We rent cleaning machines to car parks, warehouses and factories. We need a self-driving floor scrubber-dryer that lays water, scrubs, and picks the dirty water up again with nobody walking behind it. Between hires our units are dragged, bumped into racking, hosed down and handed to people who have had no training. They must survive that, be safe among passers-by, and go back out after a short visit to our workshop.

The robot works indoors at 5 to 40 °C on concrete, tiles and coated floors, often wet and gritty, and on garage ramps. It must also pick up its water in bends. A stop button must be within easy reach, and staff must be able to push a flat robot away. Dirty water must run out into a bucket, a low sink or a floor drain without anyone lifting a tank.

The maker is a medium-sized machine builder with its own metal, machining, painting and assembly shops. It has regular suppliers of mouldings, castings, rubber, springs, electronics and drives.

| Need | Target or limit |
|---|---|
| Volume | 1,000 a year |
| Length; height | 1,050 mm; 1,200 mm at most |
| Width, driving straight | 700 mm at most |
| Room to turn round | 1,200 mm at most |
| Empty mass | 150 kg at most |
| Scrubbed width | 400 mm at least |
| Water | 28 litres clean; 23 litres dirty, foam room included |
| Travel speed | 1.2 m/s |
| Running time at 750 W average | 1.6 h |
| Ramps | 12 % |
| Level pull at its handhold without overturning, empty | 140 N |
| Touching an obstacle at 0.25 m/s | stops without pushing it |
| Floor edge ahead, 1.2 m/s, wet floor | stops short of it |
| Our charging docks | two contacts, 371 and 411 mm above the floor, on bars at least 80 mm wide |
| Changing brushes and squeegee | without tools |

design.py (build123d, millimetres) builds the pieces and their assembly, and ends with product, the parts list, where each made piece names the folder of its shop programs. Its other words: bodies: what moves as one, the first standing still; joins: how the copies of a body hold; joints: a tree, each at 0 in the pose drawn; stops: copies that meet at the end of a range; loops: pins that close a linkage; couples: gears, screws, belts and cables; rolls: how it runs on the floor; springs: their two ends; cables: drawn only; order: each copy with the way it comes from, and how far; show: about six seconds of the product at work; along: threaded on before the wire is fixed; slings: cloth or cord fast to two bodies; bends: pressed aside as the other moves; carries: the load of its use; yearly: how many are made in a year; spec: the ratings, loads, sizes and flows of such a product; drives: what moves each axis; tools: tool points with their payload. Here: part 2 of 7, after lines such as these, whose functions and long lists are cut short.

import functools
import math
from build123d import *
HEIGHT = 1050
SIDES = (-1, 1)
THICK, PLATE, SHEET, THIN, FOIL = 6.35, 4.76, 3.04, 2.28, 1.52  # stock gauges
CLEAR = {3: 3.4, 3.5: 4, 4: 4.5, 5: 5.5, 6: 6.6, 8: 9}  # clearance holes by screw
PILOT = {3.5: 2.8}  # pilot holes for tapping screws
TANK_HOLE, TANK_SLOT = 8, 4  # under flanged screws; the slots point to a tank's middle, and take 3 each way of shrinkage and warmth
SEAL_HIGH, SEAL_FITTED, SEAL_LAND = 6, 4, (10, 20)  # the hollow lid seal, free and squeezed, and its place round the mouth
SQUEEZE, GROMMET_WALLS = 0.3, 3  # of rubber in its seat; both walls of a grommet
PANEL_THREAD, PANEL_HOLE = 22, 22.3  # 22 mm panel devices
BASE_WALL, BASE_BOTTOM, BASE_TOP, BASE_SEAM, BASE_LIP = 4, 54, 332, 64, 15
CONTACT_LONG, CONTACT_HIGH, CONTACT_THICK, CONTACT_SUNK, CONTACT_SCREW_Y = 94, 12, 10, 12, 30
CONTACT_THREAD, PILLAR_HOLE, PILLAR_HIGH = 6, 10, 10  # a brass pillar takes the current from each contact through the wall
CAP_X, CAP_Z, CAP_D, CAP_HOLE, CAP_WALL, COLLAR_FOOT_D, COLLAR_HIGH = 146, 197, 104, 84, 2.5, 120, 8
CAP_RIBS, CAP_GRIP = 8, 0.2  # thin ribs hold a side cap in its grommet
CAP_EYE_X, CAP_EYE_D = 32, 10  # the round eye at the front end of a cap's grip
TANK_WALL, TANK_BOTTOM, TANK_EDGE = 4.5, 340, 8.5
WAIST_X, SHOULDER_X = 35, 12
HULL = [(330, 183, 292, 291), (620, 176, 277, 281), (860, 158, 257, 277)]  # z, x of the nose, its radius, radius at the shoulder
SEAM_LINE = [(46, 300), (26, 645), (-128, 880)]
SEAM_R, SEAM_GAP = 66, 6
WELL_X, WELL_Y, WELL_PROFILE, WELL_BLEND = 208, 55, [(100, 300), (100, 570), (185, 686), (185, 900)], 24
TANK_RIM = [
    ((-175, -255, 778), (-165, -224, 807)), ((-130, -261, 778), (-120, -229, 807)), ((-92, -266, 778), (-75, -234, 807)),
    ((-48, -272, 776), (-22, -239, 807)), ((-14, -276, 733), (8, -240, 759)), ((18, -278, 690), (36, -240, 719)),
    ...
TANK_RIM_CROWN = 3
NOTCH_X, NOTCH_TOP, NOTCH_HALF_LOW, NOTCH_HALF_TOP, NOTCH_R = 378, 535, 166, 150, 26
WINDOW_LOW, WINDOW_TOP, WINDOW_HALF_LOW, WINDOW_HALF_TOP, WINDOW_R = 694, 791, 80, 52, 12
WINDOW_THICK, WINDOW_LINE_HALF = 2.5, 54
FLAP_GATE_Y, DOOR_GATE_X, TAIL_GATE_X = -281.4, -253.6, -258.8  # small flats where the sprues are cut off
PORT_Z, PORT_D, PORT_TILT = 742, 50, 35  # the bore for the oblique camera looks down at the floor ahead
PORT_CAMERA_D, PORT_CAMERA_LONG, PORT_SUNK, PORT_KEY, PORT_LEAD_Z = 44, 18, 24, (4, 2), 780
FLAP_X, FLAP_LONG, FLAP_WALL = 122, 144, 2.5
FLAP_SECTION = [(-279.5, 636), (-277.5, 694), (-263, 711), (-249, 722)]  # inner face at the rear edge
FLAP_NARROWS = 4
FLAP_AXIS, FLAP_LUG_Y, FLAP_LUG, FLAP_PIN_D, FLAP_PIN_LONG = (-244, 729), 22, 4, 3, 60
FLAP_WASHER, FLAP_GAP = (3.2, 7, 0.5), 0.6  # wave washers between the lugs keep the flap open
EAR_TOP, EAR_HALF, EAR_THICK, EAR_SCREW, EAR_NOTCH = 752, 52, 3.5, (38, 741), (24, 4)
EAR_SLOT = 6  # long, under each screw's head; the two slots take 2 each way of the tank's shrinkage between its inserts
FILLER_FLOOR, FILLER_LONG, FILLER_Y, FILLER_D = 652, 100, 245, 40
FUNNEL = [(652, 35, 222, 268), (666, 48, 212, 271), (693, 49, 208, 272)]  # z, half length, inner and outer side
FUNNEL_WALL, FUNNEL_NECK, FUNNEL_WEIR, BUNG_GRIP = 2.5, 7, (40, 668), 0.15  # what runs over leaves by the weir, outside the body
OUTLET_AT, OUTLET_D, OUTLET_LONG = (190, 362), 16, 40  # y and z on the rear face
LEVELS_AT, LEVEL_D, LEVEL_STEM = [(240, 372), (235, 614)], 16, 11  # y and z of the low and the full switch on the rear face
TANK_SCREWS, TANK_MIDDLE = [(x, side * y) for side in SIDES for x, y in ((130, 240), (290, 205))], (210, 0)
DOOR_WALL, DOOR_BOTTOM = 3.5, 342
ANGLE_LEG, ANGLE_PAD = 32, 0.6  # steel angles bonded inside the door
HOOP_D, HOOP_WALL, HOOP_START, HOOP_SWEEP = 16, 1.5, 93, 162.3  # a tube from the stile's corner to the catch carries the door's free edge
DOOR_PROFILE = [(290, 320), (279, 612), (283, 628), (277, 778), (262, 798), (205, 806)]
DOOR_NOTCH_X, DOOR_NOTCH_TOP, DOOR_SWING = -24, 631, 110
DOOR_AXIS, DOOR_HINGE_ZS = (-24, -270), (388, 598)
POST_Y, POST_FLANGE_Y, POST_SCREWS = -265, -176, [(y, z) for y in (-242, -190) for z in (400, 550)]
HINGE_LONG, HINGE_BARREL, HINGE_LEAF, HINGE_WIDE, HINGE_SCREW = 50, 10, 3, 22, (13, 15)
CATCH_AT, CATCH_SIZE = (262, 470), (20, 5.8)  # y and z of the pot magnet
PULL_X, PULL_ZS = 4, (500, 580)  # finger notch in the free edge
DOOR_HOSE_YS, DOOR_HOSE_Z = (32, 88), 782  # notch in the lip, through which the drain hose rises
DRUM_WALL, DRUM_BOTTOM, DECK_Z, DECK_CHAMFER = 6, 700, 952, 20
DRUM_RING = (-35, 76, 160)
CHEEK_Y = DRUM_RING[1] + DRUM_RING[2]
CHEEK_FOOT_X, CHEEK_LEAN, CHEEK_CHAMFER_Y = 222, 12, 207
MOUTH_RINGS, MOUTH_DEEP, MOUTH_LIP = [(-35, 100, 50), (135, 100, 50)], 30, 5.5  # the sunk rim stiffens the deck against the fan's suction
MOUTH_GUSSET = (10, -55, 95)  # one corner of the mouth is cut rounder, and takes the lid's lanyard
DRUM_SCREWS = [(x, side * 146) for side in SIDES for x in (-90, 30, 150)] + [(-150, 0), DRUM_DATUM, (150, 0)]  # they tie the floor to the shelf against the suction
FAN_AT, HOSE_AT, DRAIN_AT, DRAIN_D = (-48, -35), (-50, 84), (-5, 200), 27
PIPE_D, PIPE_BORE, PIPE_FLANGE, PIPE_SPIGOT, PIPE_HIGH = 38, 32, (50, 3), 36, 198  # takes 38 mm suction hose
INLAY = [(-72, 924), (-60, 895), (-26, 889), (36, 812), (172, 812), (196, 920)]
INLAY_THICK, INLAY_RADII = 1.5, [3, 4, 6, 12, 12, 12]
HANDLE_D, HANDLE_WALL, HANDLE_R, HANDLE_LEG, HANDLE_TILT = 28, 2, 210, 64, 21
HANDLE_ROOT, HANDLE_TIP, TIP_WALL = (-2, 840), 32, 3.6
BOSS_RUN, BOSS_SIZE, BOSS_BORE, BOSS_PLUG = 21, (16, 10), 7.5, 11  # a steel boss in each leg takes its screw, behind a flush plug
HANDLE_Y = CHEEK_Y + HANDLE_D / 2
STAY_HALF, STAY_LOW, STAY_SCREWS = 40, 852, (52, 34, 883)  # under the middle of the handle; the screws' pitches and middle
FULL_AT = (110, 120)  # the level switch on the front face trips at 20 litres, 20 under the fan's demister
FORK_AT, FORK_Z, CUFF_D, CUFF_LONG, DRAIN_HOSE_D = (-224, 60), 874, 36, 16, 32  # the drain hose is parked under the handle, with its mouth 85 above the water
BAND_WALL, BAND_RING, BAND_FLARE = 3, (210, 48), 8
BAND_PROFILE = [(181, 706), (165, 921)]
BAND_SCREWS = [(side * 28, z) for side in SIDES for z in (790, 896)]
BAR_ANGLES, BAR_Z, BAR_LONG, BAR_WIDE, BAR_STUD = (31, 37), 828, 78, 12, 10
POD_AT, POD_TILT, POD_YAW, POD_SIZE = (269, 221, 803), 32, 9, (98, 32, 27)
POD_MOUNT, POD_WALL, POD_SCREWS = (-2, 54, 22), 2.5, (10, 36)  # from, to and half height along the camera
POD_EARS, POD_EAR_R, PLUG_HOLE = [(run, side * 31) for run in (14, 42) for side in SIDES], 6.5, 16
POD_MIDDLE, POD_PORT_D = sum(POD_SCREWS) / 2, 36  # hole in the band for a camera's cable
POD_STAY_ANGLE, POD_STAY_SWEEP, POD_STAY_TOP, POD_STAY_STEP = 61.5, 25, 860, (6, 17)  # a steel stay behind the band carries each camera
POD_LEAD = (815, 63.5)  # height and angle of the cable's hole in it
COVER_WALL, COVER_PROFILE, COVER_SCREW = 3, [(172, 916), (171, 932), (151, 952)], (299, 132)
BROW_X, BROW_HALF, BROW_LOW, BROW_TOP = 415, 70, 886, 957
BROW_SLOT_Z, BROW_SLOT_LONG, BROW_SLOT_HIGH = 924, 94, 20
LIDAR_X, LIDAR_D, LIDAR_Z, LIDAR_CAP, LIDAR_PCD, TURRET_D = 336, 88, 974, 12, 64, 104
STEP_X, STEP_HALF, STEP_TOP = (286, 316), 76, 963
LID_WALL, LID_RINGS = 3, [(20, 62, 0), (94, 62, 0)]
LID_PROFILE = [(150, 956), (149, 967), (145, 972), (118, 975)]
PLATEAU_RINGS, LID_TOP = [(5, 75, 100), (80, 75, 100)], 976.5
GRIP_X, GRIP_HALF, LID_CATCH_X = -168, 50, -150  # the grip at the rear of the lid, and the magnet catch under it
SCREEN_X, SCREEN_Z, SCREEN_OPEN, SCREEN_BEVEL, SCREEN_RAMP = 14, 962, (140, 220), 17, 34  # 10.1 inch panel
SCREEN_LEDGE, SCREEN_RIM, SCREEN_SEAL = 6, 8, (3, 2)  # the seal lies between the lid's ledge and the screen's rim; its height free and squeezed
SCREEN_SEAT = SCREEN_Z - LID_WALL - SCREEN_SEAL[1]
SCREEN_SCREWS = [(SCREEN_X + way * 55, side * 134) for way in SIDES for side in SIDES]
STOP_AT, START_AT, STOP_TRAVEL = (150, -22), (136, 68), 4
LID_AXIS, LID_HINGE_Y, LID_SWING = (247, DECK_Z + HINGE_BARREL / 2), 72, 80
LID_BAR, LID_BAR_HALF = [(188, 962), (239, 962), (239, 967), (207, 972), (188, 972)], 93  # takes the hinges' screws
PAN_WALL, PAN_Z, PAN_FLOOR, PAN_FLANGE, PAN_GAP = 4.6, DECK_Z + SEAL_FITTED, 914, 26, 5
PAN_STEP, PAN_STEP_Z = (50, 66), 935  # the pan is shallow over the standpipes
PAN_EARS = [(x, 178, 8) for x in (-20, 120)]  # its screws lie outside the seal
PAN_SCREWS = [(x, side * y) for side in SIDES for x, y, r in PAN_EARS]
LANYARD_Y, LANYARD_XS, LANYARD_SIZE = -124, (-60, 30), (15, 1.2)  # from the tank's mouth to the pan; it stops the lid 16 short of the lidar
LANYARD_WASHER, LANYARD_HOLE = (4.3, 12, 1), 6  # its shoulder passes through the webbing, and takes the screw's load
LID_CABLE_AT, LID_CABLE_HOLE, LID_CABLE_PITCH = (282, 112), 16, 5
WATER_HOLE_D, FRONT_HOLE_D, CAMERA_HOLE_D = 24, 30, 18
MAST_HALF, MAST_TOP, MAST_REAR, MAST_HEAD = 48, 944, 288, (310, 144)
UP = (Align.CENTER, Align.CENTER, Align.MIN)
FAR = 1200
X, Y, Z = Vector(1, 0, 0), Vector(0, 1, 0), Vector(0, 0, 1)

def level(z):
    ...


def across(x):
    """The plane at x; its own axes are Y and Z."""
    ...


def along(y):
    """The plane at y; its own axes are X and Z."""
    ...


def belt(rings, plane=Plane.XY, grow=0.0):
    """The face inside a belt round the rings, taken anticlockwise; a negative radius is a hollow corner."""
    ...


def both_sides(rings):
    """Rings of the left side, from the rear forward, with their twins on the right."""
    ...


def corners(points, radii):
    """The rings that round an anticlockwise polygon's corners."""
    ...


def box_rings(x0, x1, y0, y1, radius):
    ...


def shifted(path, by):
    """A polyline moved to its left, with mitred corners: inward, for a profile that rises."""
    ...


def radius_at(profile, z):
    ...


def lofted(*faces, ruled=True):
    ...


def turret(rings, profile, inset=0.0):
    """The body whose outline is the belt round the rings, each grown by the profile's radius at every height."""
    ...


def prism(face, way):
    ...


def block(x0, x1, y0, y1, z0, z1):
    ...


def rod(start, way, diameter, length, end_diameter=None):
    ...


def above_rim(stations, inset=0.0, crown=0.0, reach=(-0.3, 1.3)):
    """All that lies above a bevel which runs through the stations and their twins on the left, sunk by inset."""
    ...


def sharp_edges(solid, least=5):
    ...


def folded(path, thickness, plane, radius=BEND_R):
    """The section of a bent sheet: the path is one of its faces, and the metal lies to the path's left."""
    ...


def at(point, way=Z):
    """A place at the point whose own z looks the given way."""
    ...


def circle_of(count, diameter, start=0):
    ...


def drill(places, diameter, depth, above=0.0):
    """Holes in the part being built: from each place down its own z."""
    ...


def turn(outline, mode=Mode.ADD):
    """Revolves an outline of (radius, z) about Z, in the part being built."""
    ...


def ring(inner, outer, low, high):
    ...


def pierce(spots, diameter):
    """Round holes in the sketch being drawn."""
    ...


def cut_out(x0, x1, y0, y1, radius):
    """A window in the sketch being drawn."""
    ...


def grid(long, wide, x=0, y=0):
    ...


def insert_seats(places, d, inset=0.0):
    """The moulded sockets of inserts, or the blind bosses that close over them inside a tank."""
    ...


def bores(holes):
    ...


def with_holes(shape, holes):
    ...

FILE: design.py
def make_contact():
    with BuildPart() as contact:
        Box(CONTACT_HIGH, CONTACT_LONG, CONTACT_THICK, align=UP)
        drill([at((0, side * CONTACT_SCREW_Y, 0), -Z) for side in SIDES], 4, CONTACT_THREAD)
        drill([at((0, 0, 0), -Z)], 5, CONTACT_THREAD)  # for the terminal pillar
    return contact.part


def make_cap_collar():
    foot, top = COLLAR_FOOT_D / 2, CAP_D / 2 + 1
    with BuildPart() as collar:
        turn([(foot, 0), (top, COLLAR_HIGH), (top - 9.1, COLLAR_HIGH), (top - 9, COLLAR_HIGH - CAP_WALL), (top - 1.1, COLLAR_HIGH - CAP_WALL), (foot - 3.5, 0)])
    return collar.part


def make_side_cap():
    r, top, spigot = CAP_D / 2, COLLAR_HIGH + 5, (CAP_HOLE - GROMMET_WALLS) / 2 - 0.4
    with BuildPart() as cap:
        turn([(0, top), (r - 1.5, top), (r - 0.1, top - 1.5), (r, COLLAR_HIGH), (r - CAP_WALL, COLLAR_HIGH), (r - CAP_WALL - 0.1, top - CAP_WALL),
              (spigot + 0.4, top - CAP_WALL), (spigot, -BASE_WALL), (spigot - 0.5, -6), (spigot - 2, -6), (spigot - 2.3, top - CAP_WALL), (0, top - CAP_WALL)])
        add([rod((x, y, -BASE_WALL - 0.5), Z, 2.3, top - CAP_WALL + BASE_WALL + 1, 2.7) for x, y in circle_of(CAP_RIBS, CAP_HOLE - GROMMET_WALLS + 2 * CAP_GRIP - 2.4)])
        grip = box_rings(-36, 36, -2, 2, 1.5)
        add([turret(grip, [(0.3, top - 1), (0, top + 4)]), rod((CAP_EYE_X, 0, top - 1), Z, CAP_EYE_D + 0.6, 5, CAP_EYE_D)])
        add(rod((CAP_EYE_X, 0, top), Z, CAP_EYE_D - 4.4, 4, CAP_EYE_D - 4), mode=Mode.SUBTRACT)
    return cap.part


# ---------------------------------------------------------------- orange body
@functools.cache
def hull(inset=0.0):
    return lofted(*(belt([(x, 0, nose), (SHOULDER_X, 0, waist)], level(z), -inset) for z, x, nose, waist in HULL), ruled=False)


def behind_seam(shift=0.0):
    line = shifted(SEAM_LINE, shift)
    rings = corners([*line, (-500, line[-1][1]), (-500, line[0][1])], [5, SEAM_R - shift, 5, 5, 5])
    return prism(belt(rings, along(-FAR / 2)), Y * FAR)


def seam_plane():
    """The flat lower part of the body's rear face, looking rearward; its own y rises."""
    (x0, z0), (x1, z1) = SEAM_LINE[:2]
    return Plane((x0, 0, z0), -Y, -Y.cross(Vector(x1 - x0, 0, z1 - z0)))


def seam_place(y, z):
    plane = seam_plane()
    return plane.location * Pos(-y, (z - plane.origin.Z) / plane.y_dir.Z)


def well(inset=0.0):
    """The dry well inside the horseshoe of the tank."""
    with BuildPart() as room:
        add(turret(both_sides([(-400, WELL_Y, 0), (WELL_X, WELL_Y, 0)]), WELL_PROFILE, -inset))
        for (r, z), radius in zip(shifted(WELL_PROFILE, -inset)[1:3], (WELL_BLEND - inset, WELL_BLEND + inset)):
            fillet(room.edges().filter_by_position(Axis.Z, z - 0.1, z + 0.1), radius)
    return room.part


def panel_notch(inset=0.0):
    side = [(NOTCH_HALF_LOW + 50, TANK_BOTTOM - 70), (NOTCH_HALF_LOW + 50, TANK_BOTTOM - 34), (NOTCH_HALF_LOW, TANK_BOTTOM + 2), (NOTCH_HALF_TOP, NOTCH_TOP)]
    rings = corners(side + [(-y, z) for y, z in side[::-1]], [16, 16, NOTCH_R + 10, NOTCH_R, NOTCH_R, NOTCH_R + 10, 16, 16])
    with BuildPart() as notch:
        extrude(belt(rings, across(NOTCH_X - inset), inset), 150, dir=X)
        fillet(notch.faces().sort_by(Axis.X)[0].edges(), 6 + inset)
    return notch.part


@functools.cache
def clean_tank_body(inset=0.0):
    with BuildPart() as body:
        add(hull(inset))
        add(block(-FAR, FAR, -FAR, FAR, 0, TANK_BOTTOM + inset), mode=Mode.SUBTRACT)
        add(behind_seam(-inset), mode=Mode.SUBTRACT)
        add(well(inset), mode=Mode.SUBTRACT)
        add(above_rim(TANK_RIM, inset, TANK_RIM_CROWN, (-0.45, 1.35)), mode=Mode.SUBTRACT)
        add(panel_notch(inset), mode=Mode.SUBTRACT)
        filler = corners([(FLAP_X - FILLER_LONG / 2, FILLER_FLOOR), (FLAP_X + FILLER_LONG / 2, FILLER_FLOOR), (FLAP_X + FILLER_LONG / 2, 800), (FLAP_X - FILLER_LONG / 2, 800)], 14)
        add(prism(belt(filler, along(-100), inset), -Y * 300), mode=Mode.SUBTRACT)
        fillet(sharp_edges(body.part), TANK_EDGE - inset)
        add(clean_tank_seats(inset), mode=Mode.SUBTRACT)
    return body.part


def level_places():
    return [seam_place(y, z) for y, z in LEVELS_AT]


def outlet_place():
    return seam_place(*OUTLET_AT)


def filler_place():
    return at((FLAP_X, -FILLER_Y, FILLER_FLOOR))


def tank_insert_places():
    return [at((x, y, TANK_BOTTOM), -Z) for x, y in TANK_SCREWS] + [seam_place(y, z) for y, z in POST_SCREWS]


def clean_tank_seats(inset=0.0):
    return insert_seats(tank_insert_places(), 6, inset) + insert_seats([magnet_place()], 4, inset)


def port_plane():
    """On the tank's face, looking along the oblique camera; own y rises."""
    face = hull().find_intersection_points(Axis((0, 0, PORT_Z), X))[-1][0]
    return Plane((round(face.X, 1), 0, PORT_Z), Y, X.rotate(Axis.Y, PORT_TILT))


def clean_tank_holes():
    port = (port_plane().location * Pos(0, 0, PORT_D / 2 + 1), PORT_D, 2 * PORT_D)
    return [(filler_place(), FILLER_D, 7), port, (outlet_place(), OUTLET_D, 7), *[(place, LEVEL_D, 7) for place in level_places()]]


def make_clean_tank():
    with BuildPart() as tank:
        add(clean_tank_body())
        add([clean_tank_body(TANK_WALL), *bores(clean_tank_holes())], mode=Mode.SUBTRACT)
    return tank.part


def funnel_body(inset=0.0):
    """The funnel with its neck, or the room inside them."""
    rows = [(FUNNEL[0][0] + inset, *FUNNEL[0][1:]), (FUNNEL[1][0] + inset / 2, *FUNNEL[1][1:]), FUNNEL[2]]
    with BuildPart() as body:
        add(lofted(*(belt(box_rings(FLAP_X - half, FLAP_X + half, -outer, -inner, 8), level(z), -inset) for z, half, inner, outer in rows)))
        add(rod(filler_place().position + Z * inset, -Z, FILLER_D - 2 * inset, FUNNEL_NECK + inset, FILLER_D - 2 * inset - 0.2))
    return body.part


def funnel_weir():
    half, low = FUNNEL_WEIR
    return turret(box_rings(FLAP_X - half, FLAP_X + half, -300, -FILLER_Y, 1), [(0, low), (1, FUNNEL[-1][0] + 1)])


def make_filler_funnel():
    """Welded into the filler pocket, which it shuts off from the dry well."""
    with BuildPart() as funnel:
        add(funnel_body())
        add([funnel_body(FUNNEL_WALL), funnel_weir()], mode=Mode.SUBTRACT)
    return funnel.part


def window_slab(draft=0.0):
    outline = corners([(-WINDOW_HALF_LOW, WINDOW_LOW), (WINDOW_HALF_LOW, WINDOW_LOW), (WINDOW_HALF_TOP, WINDOW_TOP), (-WINDOW_HALF_TOP, WINDOW_TOP)], WINDOW_R)
    return lofted(belt(outline, across(390), 1 + draft), belt(outline, across(460), draft - 1))


def make_window():
    with BuildPart() as window:
        add(window_slab())
        add(hull(-WINDOW_THICK), mode=Mode.INTERSECT)
        add(hull(-0.2), mode=Mode.SUBTRACT)
        add(block(-FAR, FAR, -FAR, FAR, 0, WINDOW_LOW + 1), mode=Mode.SUBTRACT)
        line = box_rings(-WINDOW_LINE_HALF, WINDOW_LINE_HALF, PORT_Z - 1, PORT_Z + 1, 0.5)
        add(lofted(belt(line, across(415)), belt(line, across(450), 0.6)) - hull(0.8 - WINDOW_THICK), mode=Mode.SUBTRACT)
        roots = [hull(0.6 - WINDOW_THICK).find_intersection_points(Axis((0, 0, z), X))[-1][0] for z in (WINDOW_LOW + 10, PORT_Z, WINDOW_TOP - 8)]
        add(lofted(*(Face(Wire.make_polygon([root, root + (2, -2.5, 0), root + (2, 2.5, 0)])) for root in roots), ruled=False), mode=Mode.SUBTRACT)  # the upright line
    return window.part


def barrel_seat():
    return port_plane().to_local_coords(hull(-0.2))


def barrel_notch():
    wide, deep = PORT_KEY
    return block(-wide / 2, wide / 2, -PORT_D / 2, 0, -PORT_SUNK - 1, deep - PORT_SUNK)


def make_camera_barrel():
    """Cemented behind the window; the camera is cemented to its other end, with its key in the notch."""
    r, end = PORT_CAMERA_D / 2, PORT_D / 2 + 1
    with BuildPart() as barrel:
        turn([(r - 1.8, -PORT_SUNK), (r + 0.4, -PORT_SUNK), (r - 0.5, end), (r - 2.7, end)])
        add(barrel_seat(), mode=Mode.INTERSECT)
        add(barrel_notch(), mode=Mode.SUBTRACT)
    return barrel.part


def flap_body(inset=0.0):
    """All that lies inside the flap's outer face, or inside its inner one."""
    sections = []
    for run, narrower in ((-FLAP_LONG / 2 - 20, -0.5), (FLAP_LONG / 2 + 20, FLAP_NARROWS + 0.5)):
        path = [(y + narrower * (k < 2), z + narrower * (k == 1)) for k, (y, z) in enumerate(FLAP_SECTION)]
        path = shifted([(path[0][0] - 0.7, path[0][1] - 20), *path[1:], (path[-1][0] + 28, path[-1][1] + 20)], FLAP_WALL - inset)
        sections.append(Face(Wire.make_polygon([(FLAP_X + run, y, z) for y, z in [*path, (-200, path[-1][1]), (-200, path[0][1])]])))
    return lofted(*sections)


def flap_lugs(centres, back):
    """Thin lugs round the flap's pin, at these distances along it, which run out to a foot at one point or between two."""
    y, z = FLAP_AXIS
    return [lofted(*(belt([(y, z, 4.5), *back], across(FLAP_X + run + way * FLAP_LUG / 2)) for way in SIDES)) for run in centres]


def flap_seat():
    """The flap lies close on the side of the tank."""
    return hull(-0.1) & block(0, FAR, -FAR, 0, 0, FLAP_SECTION[1][1])


def flap_moulding():
    low, top = FLAP_SECTION[0][1], FLAP_SECTION[-1][1] + 2
    with BuildPart() as flap:
        add(flap_body())
        add(flap_body(FLAP_WALL), mode=Mode.SUBTRACT)
        outline = box_rings(FLAP_X - FLAP_LONG / 2, FLAP_X + FLAP_LONG / 2, low, top + 20, 10)
        add(lofted(belt(outline, along(FLAP_GATE_Y), -0.5), belt(outline, along(FLAP_SECTION[-1][0]))), mode=Mode.INTERSECT)
        add(flap_seat(), mode=Mode.SUBTRACT)
        y, z = FLAP_SECTION[-1]
        runs = [side * (FLAP_LUG_Y + FLAP_LUG + FLAP_GAP) for side in SIDES]
        for run, lug in zip(runs, flap_lugs(runs, [(y - 5, z - 2, 1.2)])):
            drafted = [(FLAP_X + run + way * (FLAP_LUG / 2 - less), y + reach, z - 10) for way, less, reach in ((-1, -0.15, -8), (1, -0.15, -8), (1, 0.2, 11), (-1, 0.2, 11))]
            add(lug & prism(Face(Wire.make_polygon(drafted)), Z * 30))
    return flap.part


def make_flap():
    return with_holes(flap_moulding(), [(at((FLAP_X + 40, *FLAP_AXIS), X), FLAP_PIN_D + 0.3, 80)])


def flap_ear_moulding():
    y, z = FLAP_AXIS
    with BuildPart() as ear:
        outline = corners([(FLAP_X - EAR_HALF - 6, z - 5), (FLAP_X + EAR_HALF + 6, z - 5), (FLAP_X + EAR_HALF - 2, EAR_TOP), (FLAP_X - EAR_HALF + 2, EAR_TOP)], [2, 2, 10, 10])
        add(lofted(belt(outline, along(-CHEEK_Y)), belt(outline, along(-CHEEK_Y - EAR_THICK), -0.1)))
        notch = box_rings(FLAP_X - EAR_NOTCH[0] / 2, FLAP_X + EAR_NOTCH[0] / 2, EAR_TOP - EAR_NOTCH[1], EAR_TOP + 10, 3)
        add(lofted(belt(notch, along(-CHEEK_Y)), belt(notch, along(-CHEEK_Y - EAR_THICK), 0.1)), mode=Mode.SUBTRACT)
        add(flap_lugs([side * FLAP_LUG_Y for side in SIDES], [(-CHEEK_Y - 1.5, z - 3.4, 1.3), (-CHEEK_Y - 1.5, z + 4, 1.3)]))
        for run in [side * FLAP_LUG_Y + way * FLAP_LUG / 2 for side in SIDES for way in SIDES]:  # draft on the lugs
            wedge = [(FLAP_X + run, -CHEEK_Y - EAR_THICK), (FLAP_X + run - 0.2, y - 6), (FLAP_X + run + 0.2, y - 6)]
            add(prism(Face(Wire.make_polygon([(a, b, z - 6) for a, b in wedge])), Z * 14), mode=Mode.SUBTRACT)
        for side in SIDES:
            slot = [(FLAP_X + side * EAR_SCREW[0] + way * (EAR_SLOT - CLEAR[4]) / 2, EAR_SCREW[1], CLEAR[4] / 2) for way in SIDES]
            add(lofted(belt(slot, along(-CHEEK_Y)), belt(slot, along(-CHEEK_Y - EAR_THICK), 0.05)), mode=Mode.SUBTRACT)
    return ear.part


def make_flap_ear():
    return with_holes(flap_ear_moulding(), [(at((FLAP_X + 40, *FLAP_AXIS), X), FLAP_PIN_D - 0.05, 80)])


def ear_screw_places():
    return [at((FLAP_X + side * EAR_SCREW[0], -CHEEK_Y - EAR_THICK, EAR_SCREW[1]), -Y) for side in SIDES]


# ---------------------------------------------------------------- rear door and its post
def door_body(inset=0.0):
    return turret([(WAIST_X + 165, 0, 4), (WAIST_X, 0, 0)], DOOR_PROFILE, inset)


def door_hinge_places(leaf):
    """The fixed leaf lies on the post and the moving one on the door's stile; a leaf's own x is the pin, y its reach and z its face."""
    reach, face = (X, -Y) if leaf == "fixed" else (Y, X)
    return [Plane((*DOOR_AXIS, z), reach.cross(face), face).location for z in DOOR_HINGE_ZS]


def leaf_screw_places(leaves):
    reach, half = HINGE_SCREW
    return [leaf * Pos(side * half, reach, HINGE_LEAF - HINGE_BARREL / 2) for leaf in leaves for side in SIDES]


def magnet_place():
    return seam_place(*CATCH_AT)


def door_angles():
    """The steel angles inside the door: side, the seat looking forward, the ends in z, y of the flange's edge, and the screws."""
    leaves = [place * Pos(0, 0, -HINGE_LEAF) for place in leaf_screw_places(door_hinge_places("moving"))]
    y, z = CATCH_AT
    return {"stile": (-1, leaves[0], DOOR_HINGE_ZS[0] - HINGE_LONG / 2, DOOR_HINGE_ZS[1] + HINGE_LONG / 2, DOOR_AXIS[1] + HINGE_WIDE, leaves),
            "catch": (1, magnet_place() * at((0, 0, CATCH_SIZE[1]), -Z), z - 20, z + 20, y - 12, [])}


def door_flat(side, seat):
    """A flat on the door's inner wall behind a seat, to which an angle is bonded; own z looks inward."""
    (r0, z0), (r1, z1) = shifted(DOOR_PROFILE, DOOR_WALL + ANGLE_PAD)[:2]
    out = (Y * side).rotate(Axis.Z, side * math.degrees(math.asin((WAIST_X - seat.position.X + ANGLE_LEG / 2) / r1)))
    return Plane(Vector(WAIST_X, 0, z0) + out * r0, out.cross(Z), -(out * (z1 - z0) + Z * (r0 - r1)))


def door_angle_plane(name):
    """Square to an angle's bend, at its corner and its lower end; own x looks forward."""
    side, seat, low, *_ = door_angles()[name]
    flat, face = door_flat(side, seat), Plane(seat)
    bend = flat.z_dir.cross(face.z_dir).normalized() * side
    return Plane(flat.intersect(Axis(face.intersect(Axis((0, 0, low), X)), Y)), face.z_dir, bend)


def door_angle(name):
    side, seat, low, high, edge, screws = door_angles()[name]
    plane = door_angle_plane(name)
    leg = plane.to_local_coords(plane.origin + door_flat(side, seat).z_dir.cross(plane.z_dir) * (side * ANGLE_LEG))
    with BuildPart() as angle:
        extrude(folded([(0, -side * 60), (0, 0), (leg.X, leg.Y)][::side], THIN, plane, THIN), high - low, dir=plane.z_dir)
        add(block(-FAR, FAR, *sorted((0, edge)), 0, FAR), mode=Mode.SUBTRACT)
        if screws:
            drill(screws, CLEAR[4], THIN)
    return angle.part


def make_door_stile():
    return door_angle("stile")


def make_catch_angle():
    return door_angle("catch")


def hoop_radius():
    """The hoop lies on the legs of both angles, at the height of the catch."""
    return radius_at(shifted(DOOR_PROFILE, DOOR_WALL + ANGLE_PAD + THIN + HOOP_D / 2), CATCH_AT[1])


def make_door_hoop():
    with BuildPart() as hoop:
        with BuildSketch(Plane.XZ):
            with Locations((hoop_radius(), 0)):
                Circle(HOOP_D / 2)
                Circle(HOOP_D / 2 - HOOP_WALL, mode=Mode.SUBTRACT)
        revolve(axis=Axis.Z, revolution_arc=HOOP_SWEEP)
    return hoop.part


def door_notch():
    """The door's edge stands back from the post, and further at each hinge."""
    steps = [(DOOR_NOTCH_X - back, z + way * (HINGE_LONG / 2 + 2.2 - back / 40)) for z in DOOR_HINGE_ZS for way, back in ((-1, 0), (-1, 8), (1, 8), (1, 0))]
    side = [(DOOR_NOTCH_X, 0), *steps[:-2], (DOOR_NOTCH_X - 8, DOOR_NOTCH_TOP), (200, DOOR_NOTCH_TOP + 4), (200, 0)]
    return prism(Face(Wire.make_polygon([(x, -200, z) for x, z in side])), -Y * 100)


def door_pull():
    low, high = PULL_ZS
    return prism(belt(corners([(PULL_X, low + 2), (80, low - 2), (80, high + 2), (PULL_X, high - 2)], 8), along(200)), Y * 110)


def door_hose_notch():
    rings = box_rings(*DOOR_HOSE_YS, DOOR_HOSE_Z, DOOR_HOSE_Z + 60, 8)
    return lofted(belt(rings, across(-260)), belt(rings, across(-160), 2))


def door_mouth():
    """The door's lip stands round the recovery tank."""
    x, y, r = DRUM_RING
    return prism(belt(both_sides([DRUM_RING, (200, y + 6, r)]), level(780), 3), Z * 60)


def make_door():
    with BuildPart() as door:
        add(door_body())
        add([door_notch(), door_pull()], mode=Mode.SUBTRACT)
        flats = [door_flat(side, seat).location * block(-40, 40, -FAR, FAR, -2, 0) & block(-FAR, FAR, -FAR, FAR, low - 4, min(high + 4, DOOR_PROFILE[1][1] - 3)) for side, seat, low, high, *_ in door_angles().values()]
        add(door_body(DOOR_WALL).cut(*flats), mode=Mode.SUBTRACT)
        add(block(-FAR, DOOR_GATE_X, -FAR, FAR, 0, FAR), mode=Mode.SUBTRACT)
        add(behind_seam(SEAM_GAP), mode=Mode.INTERSECT)
        add(prism(Face(Wire.make_polygon([(60, -400, 0), (60, -400, DOOR_BOTTOM - 1), (-300, -400, DOOR_BOTTOM + 3), (-300, -400, 0)])), Y * 800), mode=Mode.SUBTRACT)
        add([door_mouth(), door_hose_notch()], mode=Mode.SUBTRACT)
    return door.part


def make_door_post():
    plane = seam_plane()
    with BuildPart() as post:
        section = Plane(plane.origin, plane.z_dir, plane.y_dir)  # own x rearward, own y to the right
        extrude(folded([(80, -POST_Y), (0, -POST_Y), (0, -POST_FLANGE_Y)], PLATE, section), 400, dir=plane.y_dir)
        low, high = (seam_place(0, z).position for z in (DOOR_BOTTOM + 4, DOOR_NOTCH_TOP - 6))
        rear = DOOR_AXIS[0] + HINGE_BARREL / 2
        with BuildSketch(along(0)):
            ends = [p + plane.z_dir * ((rear - p.X) / plane.z_dir.X) for p in (low, high)]
            Polygon(*[(p.X, p.Z) for p in (ends[0], low - plane.z_dir, high - plane.z_dir, ends[1])], align=None)
        extrude(amount=300, both=True, mode=Mode.INTERSECT)
        drill([seam_place(y, z) * Pos(0, 0, PLATE) for y, z in POST_SCREWS], TANK_HOLE, PLATE)
        drill(leaf_screw_places(door_hinge_places("fixed")), 4, HINGE_LEAF + PLATE)
    return post.part


# ---------------------------------------------------------------- recovery tank, handle and lid
def cheek_plane():
    """The leaning front face of the recovery tank."""
    lean = math.radians(CHEEK_LEAN)
    return Plane((CHEEK_FOOT_X, 0, DRUM_BOTTOM), Y, (math.cos(lean), 0, -math.sin(lean)))


def handle_plane():
    """Own x runs up the legs from their ends."""
    tilt = math.radians(HANDLE_TILT)
    return Plane((HANDLE_ROOT[0], 0, HANDLE_ROOT[1]), (-math.cos(tilt), 0, math.sin(tilt)), (math.sin(tilt), 0, math.cos(tilt)))


@functools.cache
def drum_body(inset=0.0):
    """The recovery tank as one solid with sharp edges."""
    with BuildPart() as body:
        profile = [(0, DRUM_BOTTOM - 20), (0, DECK_Z - DECK_CHAMFER), (-2 * DECK_CHAMFER, DECK_Z + DECK_CHAMFER)]
        add(turret(both_sides([DRUM_RING, (320, *DRUM_RING[1:])]), profile, inset))
        add(block(-FAR, FAR, -FAR, FAR, DRUM_BOTTOM + inset, DECK_Z - inset), mode=Mode.INTERSECT)
        front = shifted([(-60, -CHEEK_CHAMFER_Y - 60), (0, -CHEEK_CHAMFER_Y), (0, CHEEK_CHAMFER_Y), (-60, CHEEK_CHAMFER_Y + 60)], inset)
        face, rear = cheek_plane(), [(-600, front[-1][1]), (-600, front[0][1])]
        add(prism(Face(Wire.make_polygon([face.from_local_coords((y, -200, x)) for x, y in front + rear])), face.y_dir * 600), mode=Mode.INTERSECT)
    return body.part


def mouth_well(inset=0.0):
    with BuildPart() as sunk:
        add(turret(both_sides(MOUTH_RINGS), [(inset - 1, DECK_Z - MOUTH_DEEP - inset), (inset + 0.5, DECK_Z + 10)]))
        fillet(sunk.faces().sort_by(Axis.Z)[0].edges(), 3 + inset)
    return sunk.part


@functools.cache
def recovery_tank_body(inset=0.0):
    with BuildPart() as body:
        add(drum_body(inset))
        add(mouth_well(inset), mode=Mode.SUBTRACT)
        fillet(sharp_edges(body.part), TANK_EDGE - inset)
        add(insert_seats(drum_insert_places(), 6, inset) + insert_seats(small_insert_places(), 4, inset), mode=Mode.SUBTRACT)
    return body.part

def lid_hinge_places(leaf):
    reach, face = (X, Z) if leaf == "fixed" else (-X, -Z)
    return [Plane((LID_AXIS[0], side * LID_HINGE_Y, LID_AXIS[1]), reach.cross(face), face).location for side in SIDES]


def handle_boss_places():
    """On the cheeks, looking outward."""
    return [handle_plane().location * Plane((BOSS_RUN, side * CHEEK_Y, 0), X, Y * side).location for side in SIDES]


def stay_screw_places():
    """On the tank's rear wall, looking rearward."""
    wide, high, z = STAY_SCREWS
    return [at((DRUM_RING[0] - DRUM_RING[2], *spot), -X) for spot in grid(wide, high, 0, z)]


def drum_insert_places():
    return [at((x, y, DRUM_BOTTOM), -Z) for x, y in DRUM_SCREWS] + stay_screw_places() + handle_boss_places()


def float_switch_place():
    return cheek_plane().location * Pos(*FULL_AT)


def lid_catch_place():
    return at((LID_CATCH_X, 0, DECK_Z))


def small_insert_places():
    hinges = [place * Pos(0, 0, -HINGE_LEAF) for place in leaf_screw_places(lid_hinge_places("fixed"))]
    return [*hinges, *[place * Pos(0, 0, -EAR_THICK) for place in ear_screw_places()], lid_catch_place()]


def lanyard_places():
    """One end is screwed on the floor of the tank's mouth and the other under the pan; own x points along the webbing."""
    return [Plane((x, LANYARD_Y, z), X * way, Z * way).location for x, z, way in zip(LANYARD_XS, (DECK_Z - MOUTH_DEEP, PAN_STEP_Z), (1, -1))]


def mouth_opening(plane=Plane.XY):
    return belt([MOUTH_GUSSET, *both_sides(MOUTH_RINGS)[1:]], plane, -MOUTH_LIP)


def recovery_tank_holes():
    holes = [(at((x, y, DRUM_BOTTOM), -Z), d) for (x, y), d in ((HOSE_AT, PIPE_D), (FAN_AT, PIPE_D), (DRAIN_AT, DRAIN_D))] + [(float_switch_place(), LEVEL_D), (lanyard_places()[0], CLEAR[4])]
    return [(place, diameter, DRUM_WALL + 2.5) for place, diameter in holes]


def make_recovery_tank():
    with BuildPart() as tank:
        add(recovery_tank_body())
        add(recovery_tank_body(DRUM_WALL), mode=Mode.SUBTRACT)
        extrude(mouth_opening(level(DECK_Z)), MOUTH_DEEP + DRUM_WALL + 2, dir=-Z, mode=Mode.SUBTRACT)
    return with_holes(tank.part, recovery_tank_holes())


def make_standpipe():
    """Spin welded into the tank's floor; z = 0 is the flange's underside."""
    r, bore, (flange, thick) = PIPE_D / 2, PIPE_BORE / 2, PIPE_FLANGE
    with BuildPart() as pipe:
        turn([(bore, -PIPE_SPIGOT), (r - 1, -PIPE_SPIGOT), (r, 1 - PIPE_SPIGOT), (r, 0), (flange / 2, 0), (flange / 2, thick), (r, thick), (r, PIPE_HIGH - 1), (r - 1, PIPE_HIGH), (bore, PIPE_HIGH)])
    return pipe.part


def inlay_seat(grow=0.0):
    x, y, r = DRUM_RING
    return prism(belt(both_sides([DRUM_RING, (320, y, r)]), level(780), grow), Z * 180)


def make_inlay():
    """The name plate, which follows the cheek round its rear corner."""
    with BuildPart() as inlay:
        add(inlay_seat(INLAY_THICK))
        add(inlay_seat(), mode=Mode.SUBTRACT)
        extrude(belt(corners(INLAY, INLAY_RADII), along(0)), 300, dir=-Y, mode=Mode.INTERSECT)
    return inlay.part


def make_left_inlay():
    return mirror(make_inlay(), Plane.XZ)


def make_handle():
    with BuildPart() as handle:
        with BuildLine() as path:
            FilletPolyline((0, -HANDLE_Y), (HANDLE_LEG + HANDLE_R, -HANDLE_Y), (HANDLE_LEG + HANDLE_R, HANDLE_Y), (0, HANDLE_Y), radius=HANDLE_R)
        with BuildSketch(Plane((0, -HANDLE_Y, 0), z_dir=X)):
            Circle(HANDLE_D / 2)
            Circle(HANDLE_D / 2 - HANDLE_WALL, mode=Mode.SUBTRACT)
        sweep(path=path.line)
        drill([at((BOSS_RUN, side * CHEEK_Y, 0), -Y * side) for side in SIDES], BOSS_SIZE[0], 7, 1)
        drill([at((BOSS_RUN, side * (CHEEK_Y + HANDLE_D), 0), Y * side) for side in SIDES], BOSS_PLUG, 5, 1)
    return handle.part


def make_handle_boss():
    d, long = BOSS_SIZE
    with BuildPart() as boss:
        turn(ring(BOSS_BORE, d, 0, long))
    return boss.part


def make_handle_stay():
    """Welded under the middle of the handle and screwed to the tank's rear wall."""
    middle, wall = handle_plane().from_local_coords((HANDLE_LEG + HANDLE_R, 0)), DRUM_RING[0] - DRUM_RING[2]
    top = middle.Z - HANDLE_D / 2
    with BuildPart() as stay:
        extrude(folded([(wall, STAY_LOW), (wall, top), (middle.X - 8, top)], PLATE, along(-STAY_HALF)), 2 * STAY_HALF, dir=Y)
        drill([place * Pos(0, 0, PLATE) for place in stay_screw_places()], TANK_HOLE, PLATE)
    return stay.part


def make_hose_fork():
    """Welded to the handle's stay; the drain hose's cuff sits in its eye, and the hose passes its throat when the cuff is lifted."""
    (x, y), face = FORK_AT, DRUM_RING[0] - DRUM_RING[2] - PLATE
    with BuildPart() as fork:
        with BuildSketch():
            add(belt([(x, y, CUFF_D / 2 + 9), (face - 2, 6, 8)]))
            cut_out(face, FAR, -FAR, FAR, 1)
            pierce([FORK_AT], CUFF_D + 0.5)
            cut_out(-FAR, x, y - DRAIN_HOSE_D / 2 - 0.5, y + DRAIN_HOSE_D / 2 + 0.5, 1)
        extrude(amount=PLATE)
    return fork.part


def handle_tip_body(inset=0.0):
    """The fairing leans toward its own +x."""
    r = HANDLE_D / 2
    rows = [(0, 0, r), (0.5 * HANDLE_TIP, 1.4, r - 3), (HANDLE_TIP - inset, 5.4, r - 8)]
    return lofted(*(Face(Wire.make_circle(radius - inset, Plane((x, 0, z)))) for z, x, radius in rows), ruled=False)


def make_handle_tip():
    bore = HANDLE_D - 2 * HANDLE_WALL
    with BuildPart() as tip:
        add(handle_tip_body())
        turn([(0, 0), (bore / 2 - 0.05, 0), (bore / 2 - 0.15, -9), (bore / 2 - 0.5, -10), (0, -10)])
        add(handle_tip_body(TIP_WALL), mode=Mode.SUBTRACT)
        turn([(0, 0), (HANDLE_D / 2 - TIP_WALL, 0), (HANDLE_D / 2 - TIP_WALL + 0.2, -10), (0, -10)], Mode.SUBTRACT)
    return tip.part


def screen_rings():
    return box_rings(SCREEN_X - SCREEN_OPEN[0] / 2, SCREEN_X + SCREEN_OPEN[0] / 2, -SCREEN_OPEN[1] / 2, SCREEN_OPEN[1] / 2, 6)


def screen_recess(inset=0.0):
    """The hollow over the screen: a ledge all round, and slopes of which the front one is the longest."""
    long, wide = SCREEN_OPEN

    def section(z):
        slopes = [(run - SCREEN_LEDGE) / (LID_TOP - SCREEN_Z) for run in (SCREEN_BEVEL, SCREEN_RAMP)]
        side, front = (SCREEN_LEDGE + slope * (z - SCREEN_Z) + inset * math.hypot(1, slope) for slope in slopes)
        return belt(box_rings(SCREEN_X - long / 2 - side, SCREEN_X + long / 2 + front, -wide / 2 - side, wide / 2 + side, 6 + side), level(z))

    return lofted(section(SCREEN_Z - inset), section(LID_TOP + 2))


def grip_root(inset=0.0):
    """The rear edge of the lid stands up square under the grip."""
    (r, low), (flat, top) = LID_PROFILE[0], LID_PROFILE[-1]
    rear, front, lean = LID_RINGS[0][0] - r - 0.2, LID_RINGS[0][0] - flat + 4, 0.3 if inset else -0.3
    rows = ((low, rear, GRIP_HALF + 0.4), (top - inset, rear + lean, GRIP_HALF))
    return lofted(*(Face(Wire.make_polygon([(a, side * (half - inset), z) for a, side in ((x + inset, -1), (front, -1), (front, 1), (x + inset, 1))])) for z, x, half in rows))


def grip_rings():
    return box_rings(GRIP_X, LID_RINGS[0][0] - LID_PROFILE[0][0] + 2, 0.5 - GRIP_HALF, GRIP_HALF - 0.5, [8, 0.5, 0.5, 8])


def keeper_place():
    """Under the grip, looking down."""
    return lid_catch_place() * at((0, 0, 2 * CATCH_SIZE[1]), -Z)


def lid_body(inset=0.0):
    with BuildPart() as body:
        profile = shifted([*LID_PROFILE, (60, LID_PROFILE[-1][1])], inset)[:-1]
        add(turret(both_sides(LID_RINGS), [(profile[0][0], LID_PROFILE[0][1]), *profile[1:]]))
        add(turret(both_sides(PLATEAU_RINGS), [(4, LID_TOP - 4 - inset), (0, LID_TOP - inset)]))
        add(grip_root(inset))
        add(screen_recess(inset), mode=Mode.SUBTRACT)
    return body.part


def lid_bosses():
    """The seats under the lid, looking down."""
    return [at((x, y, SCREEN_SEAT), -Z) for x, y in SCREEN_SCREWS] + [at((x, y, PAN_Z + PAN_WALL), -Z) for x, y in PAN_SCREWS]


def lid_notches():
    """Openings in the lid's front edge for the hinges and the cable."""
    spans = [(side * LID_HINGE_Y - HINGE_LONG / 2 - 1, side * LID_HINGE_Y + HINGE_LONG / 2 + 1, 968) for side in SIDES] + [(LID_CABLE_AT[1] - 6, LID_CABLE_AT[1] + 6, 966)]
    return [turret(box_rings(222, 260, y0, y1, 1), [(0.4, 950), (0, top)]) for y0, y1, top in spans]


def lid_opening():
    return turret(screen_rings(), [(0.2, SCREEN_SEAT - 1), (0, SCREEN_Z)])


def make_lid():
    with BuildPart() as lid:
        add(lid_body())
        add(lid_body(LID_WALL).cut(*[rod(place.position, Z, 7, 24, 7.6) - rod(place.position, Z, PILOT[3.5], 24, PILOT[3.5] - 0.45) for place in lid_bosses()]), mode=Mode.SUBTRACT)
        top, keeper = LID_PROFILE[-1][1], keeper_place().position
        add(turret(grip_rings(), [(0.1, top - LID_WALL), (0, top)]))
        add(rod(keeper, Z, 7, top - keeper.Z - 1, 7.3))
        add(rod(keeper, Z, PILOT[3.5], top - LID_WALL - keeper.Z, PILOT[3.5] - 0.2), mode=Mode.SUBTRACT)
        add(lid_opening(), mode=Mode.SUBTRACT)
        add(lid_notches(), mode=Mode.SUBTRACT)
        drill([at((*spot, LID_TOP)) for spot in (STOP_AT, START_AT)], PANEL_HOLE, LID_WALL)
    return lid.part


def make_lid_bar():
    with BuildPart() as bar:
        with BuildSketch(along(LID_BAR_HALF)):
            Polygon(*LID_BAR, align=None)
        extrude(amount=2 * LID_BAR_HALF)
        drill(leaf_screw_places(lid_hinge_places("moving")), 4, 4 * HINGE_LEAF)
    return bar.part


def pan_body(inset=0.0):
    """The bowl of the lid's pan with its flange, seen from below or from inside."""
    rings, (step_top, step_foot) = both_sides(MOUTH_RINGS), PAN_STEP
    with BuildPart() as body:
        add(turret(rings, [(-PAN_GAP - 3.5 - inset, PAN_FLOOR - 2), (-PAN_GAP - inset, PAN_Z + inset)]))
        floor = corners([(-300, PAN_STEP_Z), (step_top, PAN_STEP_Z), (step_foot, PAN_FLOOR), (300, PAN_FLOOR), (300, HEIGHT), (-300, HEIGHT)], [10, 6, 14, 10, 10, 10])
        add(prism(belt(floor, along(-FAR / 2), -inset), Y * FAR), mode=Mode.INTERSECT)
        fillet([e for e in sharp_edges(body.part) if e.center().Z < PAN_Z - 1], 8 - inset)
        add(prism(belt(rings, level(PAN_Z + inset), PAN_FLANGE + 40), Z * 20))
        fillet([e for e in sharp_edges(body.part) if abs(e.center().Z - PAN_Z - inset) < 0.1 and abs(e.center().Y) < 160 and -90 < e.center().X < 190], 3 + inset)
    return body.part


def pan_outline(plane=Plane.XY):
    rear, front = ((x, y, r + PAN_FLANGE) for x, y, r in MOUTH_RINGS)
    return belt(both_sides([rear, *PAN_EARS, front]), plane)


def pan_holes():
    return [(at((x, y, PAN_Z), -Z), CLEAR[3.5], PAN_WALL + 1) for x, y in PAN_SCREWS] + [(lanyard_places()[1], CLEAR[4], PAN_WALL + 1)]


def make_lid_pan():
    with BuildPart() as pan:
        add(pan_body())
        add(pan_body(PAN_WALL), mode=Mode.SUBTRACT)
        add(prism(pan_outline(level(PAN_FLOOR - 1)), Z * 60), mode=Mode.INTERSECT)
    return with_holes(pan.part, pan_holes())


def make_lid_gasket():
    (inner, outer), rings = SEAL_LAND, both_sides(MOUTH_RINGS)
    with BuildPart() as gasket:
        extrude(belt(rings, grow=outer) - belt(rings, grow=inner), SEAL_HIGH, dir=Z)
    return gasket.part


def make_screen_seal():
    with BuildPart() as seal:
        extrude(belt(screen_rings(), grow=SCREEN_LEDGE + 0.5) - belt(screen_rings(), grow=0.5), SCREEN_SEAL[0], dir=-Z)
    return seal.part


def lanyard_ends():
    """Where the webbing leaves its washers."""
    return [(place * Pos(LANYARD_WASHER[1] / 2, 0, 0)).position for place in lanyard_places()]


def lanyard_length():
    """Between its washers; it is taut when the lid stands at the end of its swing."""
    (fixed, moving), hinge = lanyard_ends(), Vector(LID_AXIS[0], 0, LID_AXIS[1])
    return round((hinge + (moving - hinge).rotate(Axis.Y, LID_SWING) - fixed).length)


def make_lanyard():
    """With the lid shut it hangs in a loop inside the tank."""
    (start, end), (wide, thick), bend = lanyard_ends(), LANYARD_SIZE, 4
    low = (start.Z + end.Z + end.X - start.X - lanyard_length()) / 2 - 2 * bend * (2 - math.pi / 2)
    down, up = start.X + 26, start.X + 42
    path = [(start.X - wide, start.Z), (down, start.Z), (down, low), (up, low), (up, end.Z - thick), (end.X + wide, end.Z - thick)]
    with BuildPart() as lanyard:
        extrude(folded(path, thick, along(LANYARD_Y - wide), bend), 2 * wide, dir=Y)
        extrude(belt([(x, LANYARD_Y, wide / 2) for x in LANYARD_XS]), HEIGHT, dir=Z, mode=Mode.INTERSECT)
        drill([place * Pos(0, 0, thick) for place in lanyard_places()], LANYARD_HOLE + 0.2, thick)
    return lanyard.part


def make_lanyard_washer():
    with BuildPart() as washer:
        turn(ring(*LANYARD_WASHER[:2], 0, LANYARD_WASHER[2]))
        turn(ring(LANYARD_WASHER[0], LANYARD_HOLE, -LANYARD_SIZE[1], 0))
    return washer.part


# ---------------------------------------------------------------- black band, camera pods and top cover
def band_rings():
    x, y = BAND_RING
    return both_sides([(x - 200, y + BAND_FLARE, 0), (x, y, 0)])


def band_body(inset=0.0):
    (r0, z0), (r1, z1) = BAND_PROFILE
    return turret(band_rings(), [(r0 + (r0 - r1) * 0.2, z0 - (z1 - z0) * 0.2), (r1 - (r0 - r1) * 0.2, z1 + (z1 - z0) * 0.2)], inset)


def band_place(y, z, angle=0, inset=0.0):
    """On the band's flat front, or round its corner by the angle; own z looks outward and own y rises."""
    (r0, z0), (r1, z1) = BAND_PROFILE
    out = X.rotate(Axis.Z, angle)
    normal = (out * (z1 - z0) + Z * (r0 - r1)).normalized()
    return Plane(Vector(BAND_RING[0], y, z) + out * radius_at([(r0, z0), (r1, z1), (r1 - (r0 - r1), 2 * z1 - z0)], z) - normal * inset, Z.cross(out), normal).location


def bar_places():
    return [band_place(side * BAND_RING[1], BAR_Z, side * angle) for side in SIDES for angle in BAR_ANGLES]


def band_keep():
    """The band stands ahead of the cheeks; its edges have draft."""
    low, high = BAND_PROFILE[0][1], BAND_PROFILE[1][1]
    keep = prism(Face(Wire.make_polygon([(180, -300, low - 2), (420, -300, low + 1), (420, -300, high - 2), (180, -300, high + 1)])), Y * 600)
    return keep - drum_body(-1)


def pod_port(side):
    """In line with a side camera, a little outside the band."""
    plane = pod_plane(side)
    middle = plane.from_local_coords((POD_MIDDLE, 0))
    hit = min((point for point, normal in band_body().find_intersection_points(Axis(middle, plane.z_dir))), key=lambda point: (point - middle).length)
    return at(hit + plane.z_dir * 8, plane.z_dir)


def pod_ear_places(side):
    """On the ears of a pod's mount, square to the band."""
    plane, ears = pod_plane(side), band_body(-POD_WALL)
    starts = [plane.from_local_coords(spot) for spot in POD_EARS]
    return [at(*min(ears.find_intersection_points(Axis(start, plane.z_dir)), key=lambda hit: (hit[0] - start).length)) for start in starts]


def band_holes():
    pods = [(pod_port(side), POD_PORT_D, 24) for side in SIDES] + [(place * Pos(0, 0, -POD_WALL), CLEAR[5], 6) for side in SIDES for place in pod_ear_places(side)]
    middle = [(band_place(0, PORT_LEAD_Z), CAMERA_HOLE_D, 6), (band_place(0, PORT_Z), CLEAR[6], 6)]  # the lower one takes out the gate
    return [(place, BAR_STUD, 6) for place in bar_places()] + pods + [(band_place(y, z), CLEAR[4], 6) for y, z in BAND_SCREWS] + middle


def band_moulding():
    with BuildPart() as band:
        add(band_body())
        add(band_body(BAND_WALL), mode=Mode.SUBTRACT)
        add(band_keep(), mode=Mode.INTERSECT)
        notch = box_rings(-BAND_RING[1] - 2, BAND_RING[1] + 2, BROW_SLOT_Z - 16, HEIGHT, 3)  # for the front camera
        add(lofted(belt(notch, across(350)), belt(notch, across(400), 1)), mode=Mode.SUBTRACT)
    return band.part


def make_band():
    return with_holes(band_moulding(), band_holes())


def pod_plane(side=-1):
    """The back of a side camera; own x runs forward and up along it, own z looks outward."""
    x, y, z = POD_AT
    out = (Y * side).rotate(Axis.Z, -side * POD_YAW)
    ahead = X.rotate(Axis.Z, -side * POD_YAW) * math.cos(math.radians(POD_TILT)) + Z * math.sin(math.radians(POD_TILT))
    return Plane((x, side * y, z), ahead, out)


def pod_mount_body(inset=0.0):
    start, end, half = POD_MOUNT
    return turret(box_rings(start, end, -half, half, 8), [(3 - inset, -80), (-inset, -inset)])


def pod_mount_seat():
    return pod_plane().to_local_coords(band_body(-0.05))


def pod_mount_moulding():
    with BuildPart() as mount:
        add(pod_mount_body())
        for x, y in POD_EARS:
            add(turret([(x, y, POD_EAR_R), (x, 0.6 * y, POD_EAR_R + 3)], [(1.5, -80), (0, 0)]) & pod_plane().to_local_coords(band_body(-POD_WALL)))
        add(pod_mount_body(POD_WALL), mode=Mode.SUBTRACT)
        add(pod_mount_seat(), mode=Mode.SUBTRACT)
        drill([at((x, 0, 0)) for x in POD_SCREWS], CLEAR[4], POD_WALL)
        drill([at((POD_MIDDLE, 0, 0))], PLUG_HOLE, POD_WALL)
    return mount.part


def pod_mount_holes(side=-1):
    return [(pod_plane(side).location.inverse() * place, CLEAR[4], POD_WALL + 1) for place in pod_ear_places(side)]


def make_pod_mount():
    return with_holes(pod_mount_moulding(), pod_mount_holes())


def make_left_pod_mount():
    return mirror(make_pod_mount(), Plane.XZ)


def pod_stay_place(side, z, angle):
    """On a pod stay's outer face."""
    return band_place(side * BAND_RING[1], z, side * angle, BAND_WALL + 0.05)


def pod_stay_axis(side=-1):
    """The stay is rolled to the band's curve, and leans with it."""
    top = Plane(pod_stay_place(side, POD_STAY_TOP, POD_STAY_ANGLE))
    return Axis(top.offset(BAND_WALL - radius_at(BAND_PROFILE, POD_STAY_TOP)).origin, top.y_dir)


def make_pod_stay():
    """Welded to the shelf; a camera's mount is screwed to it through the band, whose wing it holds as well."""
    top, axis, (step_angle, step_deep) = Plane(pod_stay_place(-1, POD_STAY_TOP, POD_STAY_ANGLE)), pod_stay_axis(), POD_STAY_STEP
    section = lambda deep, proud: (top * Face(Wire.make_polygon([(0, y, z) for z, y in ring(-2 * (SHEET + proud), 2 * proud, -deep, proud)]))).rotate(axis, -POD_STAY_SWEEP / 2 - proud)
    radius = (top.origin - axis.position).length
    sag = radius - (radius - SHEET) * math.cos(math.radians(POD_STAY_SWEEP / 2))  # its foot is cut square, and stands on its two ends
    with BuildPart() as stay:
        revolve(section((top.origin.Z - DRUM_BOTTOM - sag * top.z_dir.Z) / top.y_dir.Z, 0), axis, POD_STAY_SWEEP)
        revolve(section(step_deep, 1), axis, step_angle + 1, mode=Mode.SUBTRACT)  # clears the tank's cheek
        drill(pod_ear_places(-1), 4, POD_WALL + BAND_WALL + SHEET + 1)
        drill([pod_stay_place(-1, *POD_LEAD)], CAMERA_HOLE_D, SHEET + 1, 1)
    return stay.part


def make_left_pod_stay():
    return mirror(make_pod_stay(), Plane.XZ)


def brow_body(inset=0.0):
    plan = corners([(300, -BROW_HALF - 16), (BROW_X - 22, -BROW_HALF - 13), (BROW_X, -BROW_HALF), (BROW_X, BROW_HALF), (BROW_X - 22, BROW_HALF + 13), (300, BROW_HALF + 16)], 9)
    return turret(plan, [(1.5 - inset, BROW_LOW), (-inset, BROW_TOP - 4 - inset / 2), (-4 - inset / 2, BROW_TOP - inset)])


@functools.cache
def cover_body(inset=0.0):
    with BuildPart() as body:
        profile = shifted([*COVER_PROFILE, (100, DECK_Z)], inset)[:3]
        add(turret(band_rings(), [(profile[0][0], COVER_PROFILE[0][1]), *profile[1:]]))
        add(brow_body(inset))
        add(turret(box_rings(*STEP_X, -STEP_HALF, STEP_HALF, 6), [(3 - inset, DECK_Z - 6), (-inset, STEP_TOP - inset)]))
        add(rod((LIDAR_X, 0, DECK_Z - 6), Z, TURRET_D + 10 - 2 * inset, LIDAR_Z - DECK_Z + 6 - inset, TURRET_D - 4 - 2 * inset))
    return body.part


def cover_wells(grow=0.0):
    return [rod((COVER_SCREW[0], side * COVER_SCREW[1], MAST_TOP + COVER_WALL - grow), Z, 10.5 + 2 * grow, 20, 11.5 + 2 * grow) for side in SIDES]


def cover_seat():
    """The room under the cover's skirt, in which the band stands."""
    radius, z = COVER_PROFILE[0]
    return turret(band_rings(), [(radius + 0.5, BROW_LOW - 1), (radius + 0.1, z)])


def brow_slot():
    slot = [(side * (BROW_SLOT_LONG - BROW_SLOT_HIGH) / 2, BROW_SLOT_Z, BROW_SLOT_HIGH / 2) for side in SIDES]
    return lofted(belt(slot, across(BROW_X - 4), -2), belt(slot, across(BROW_X + 3), 1))
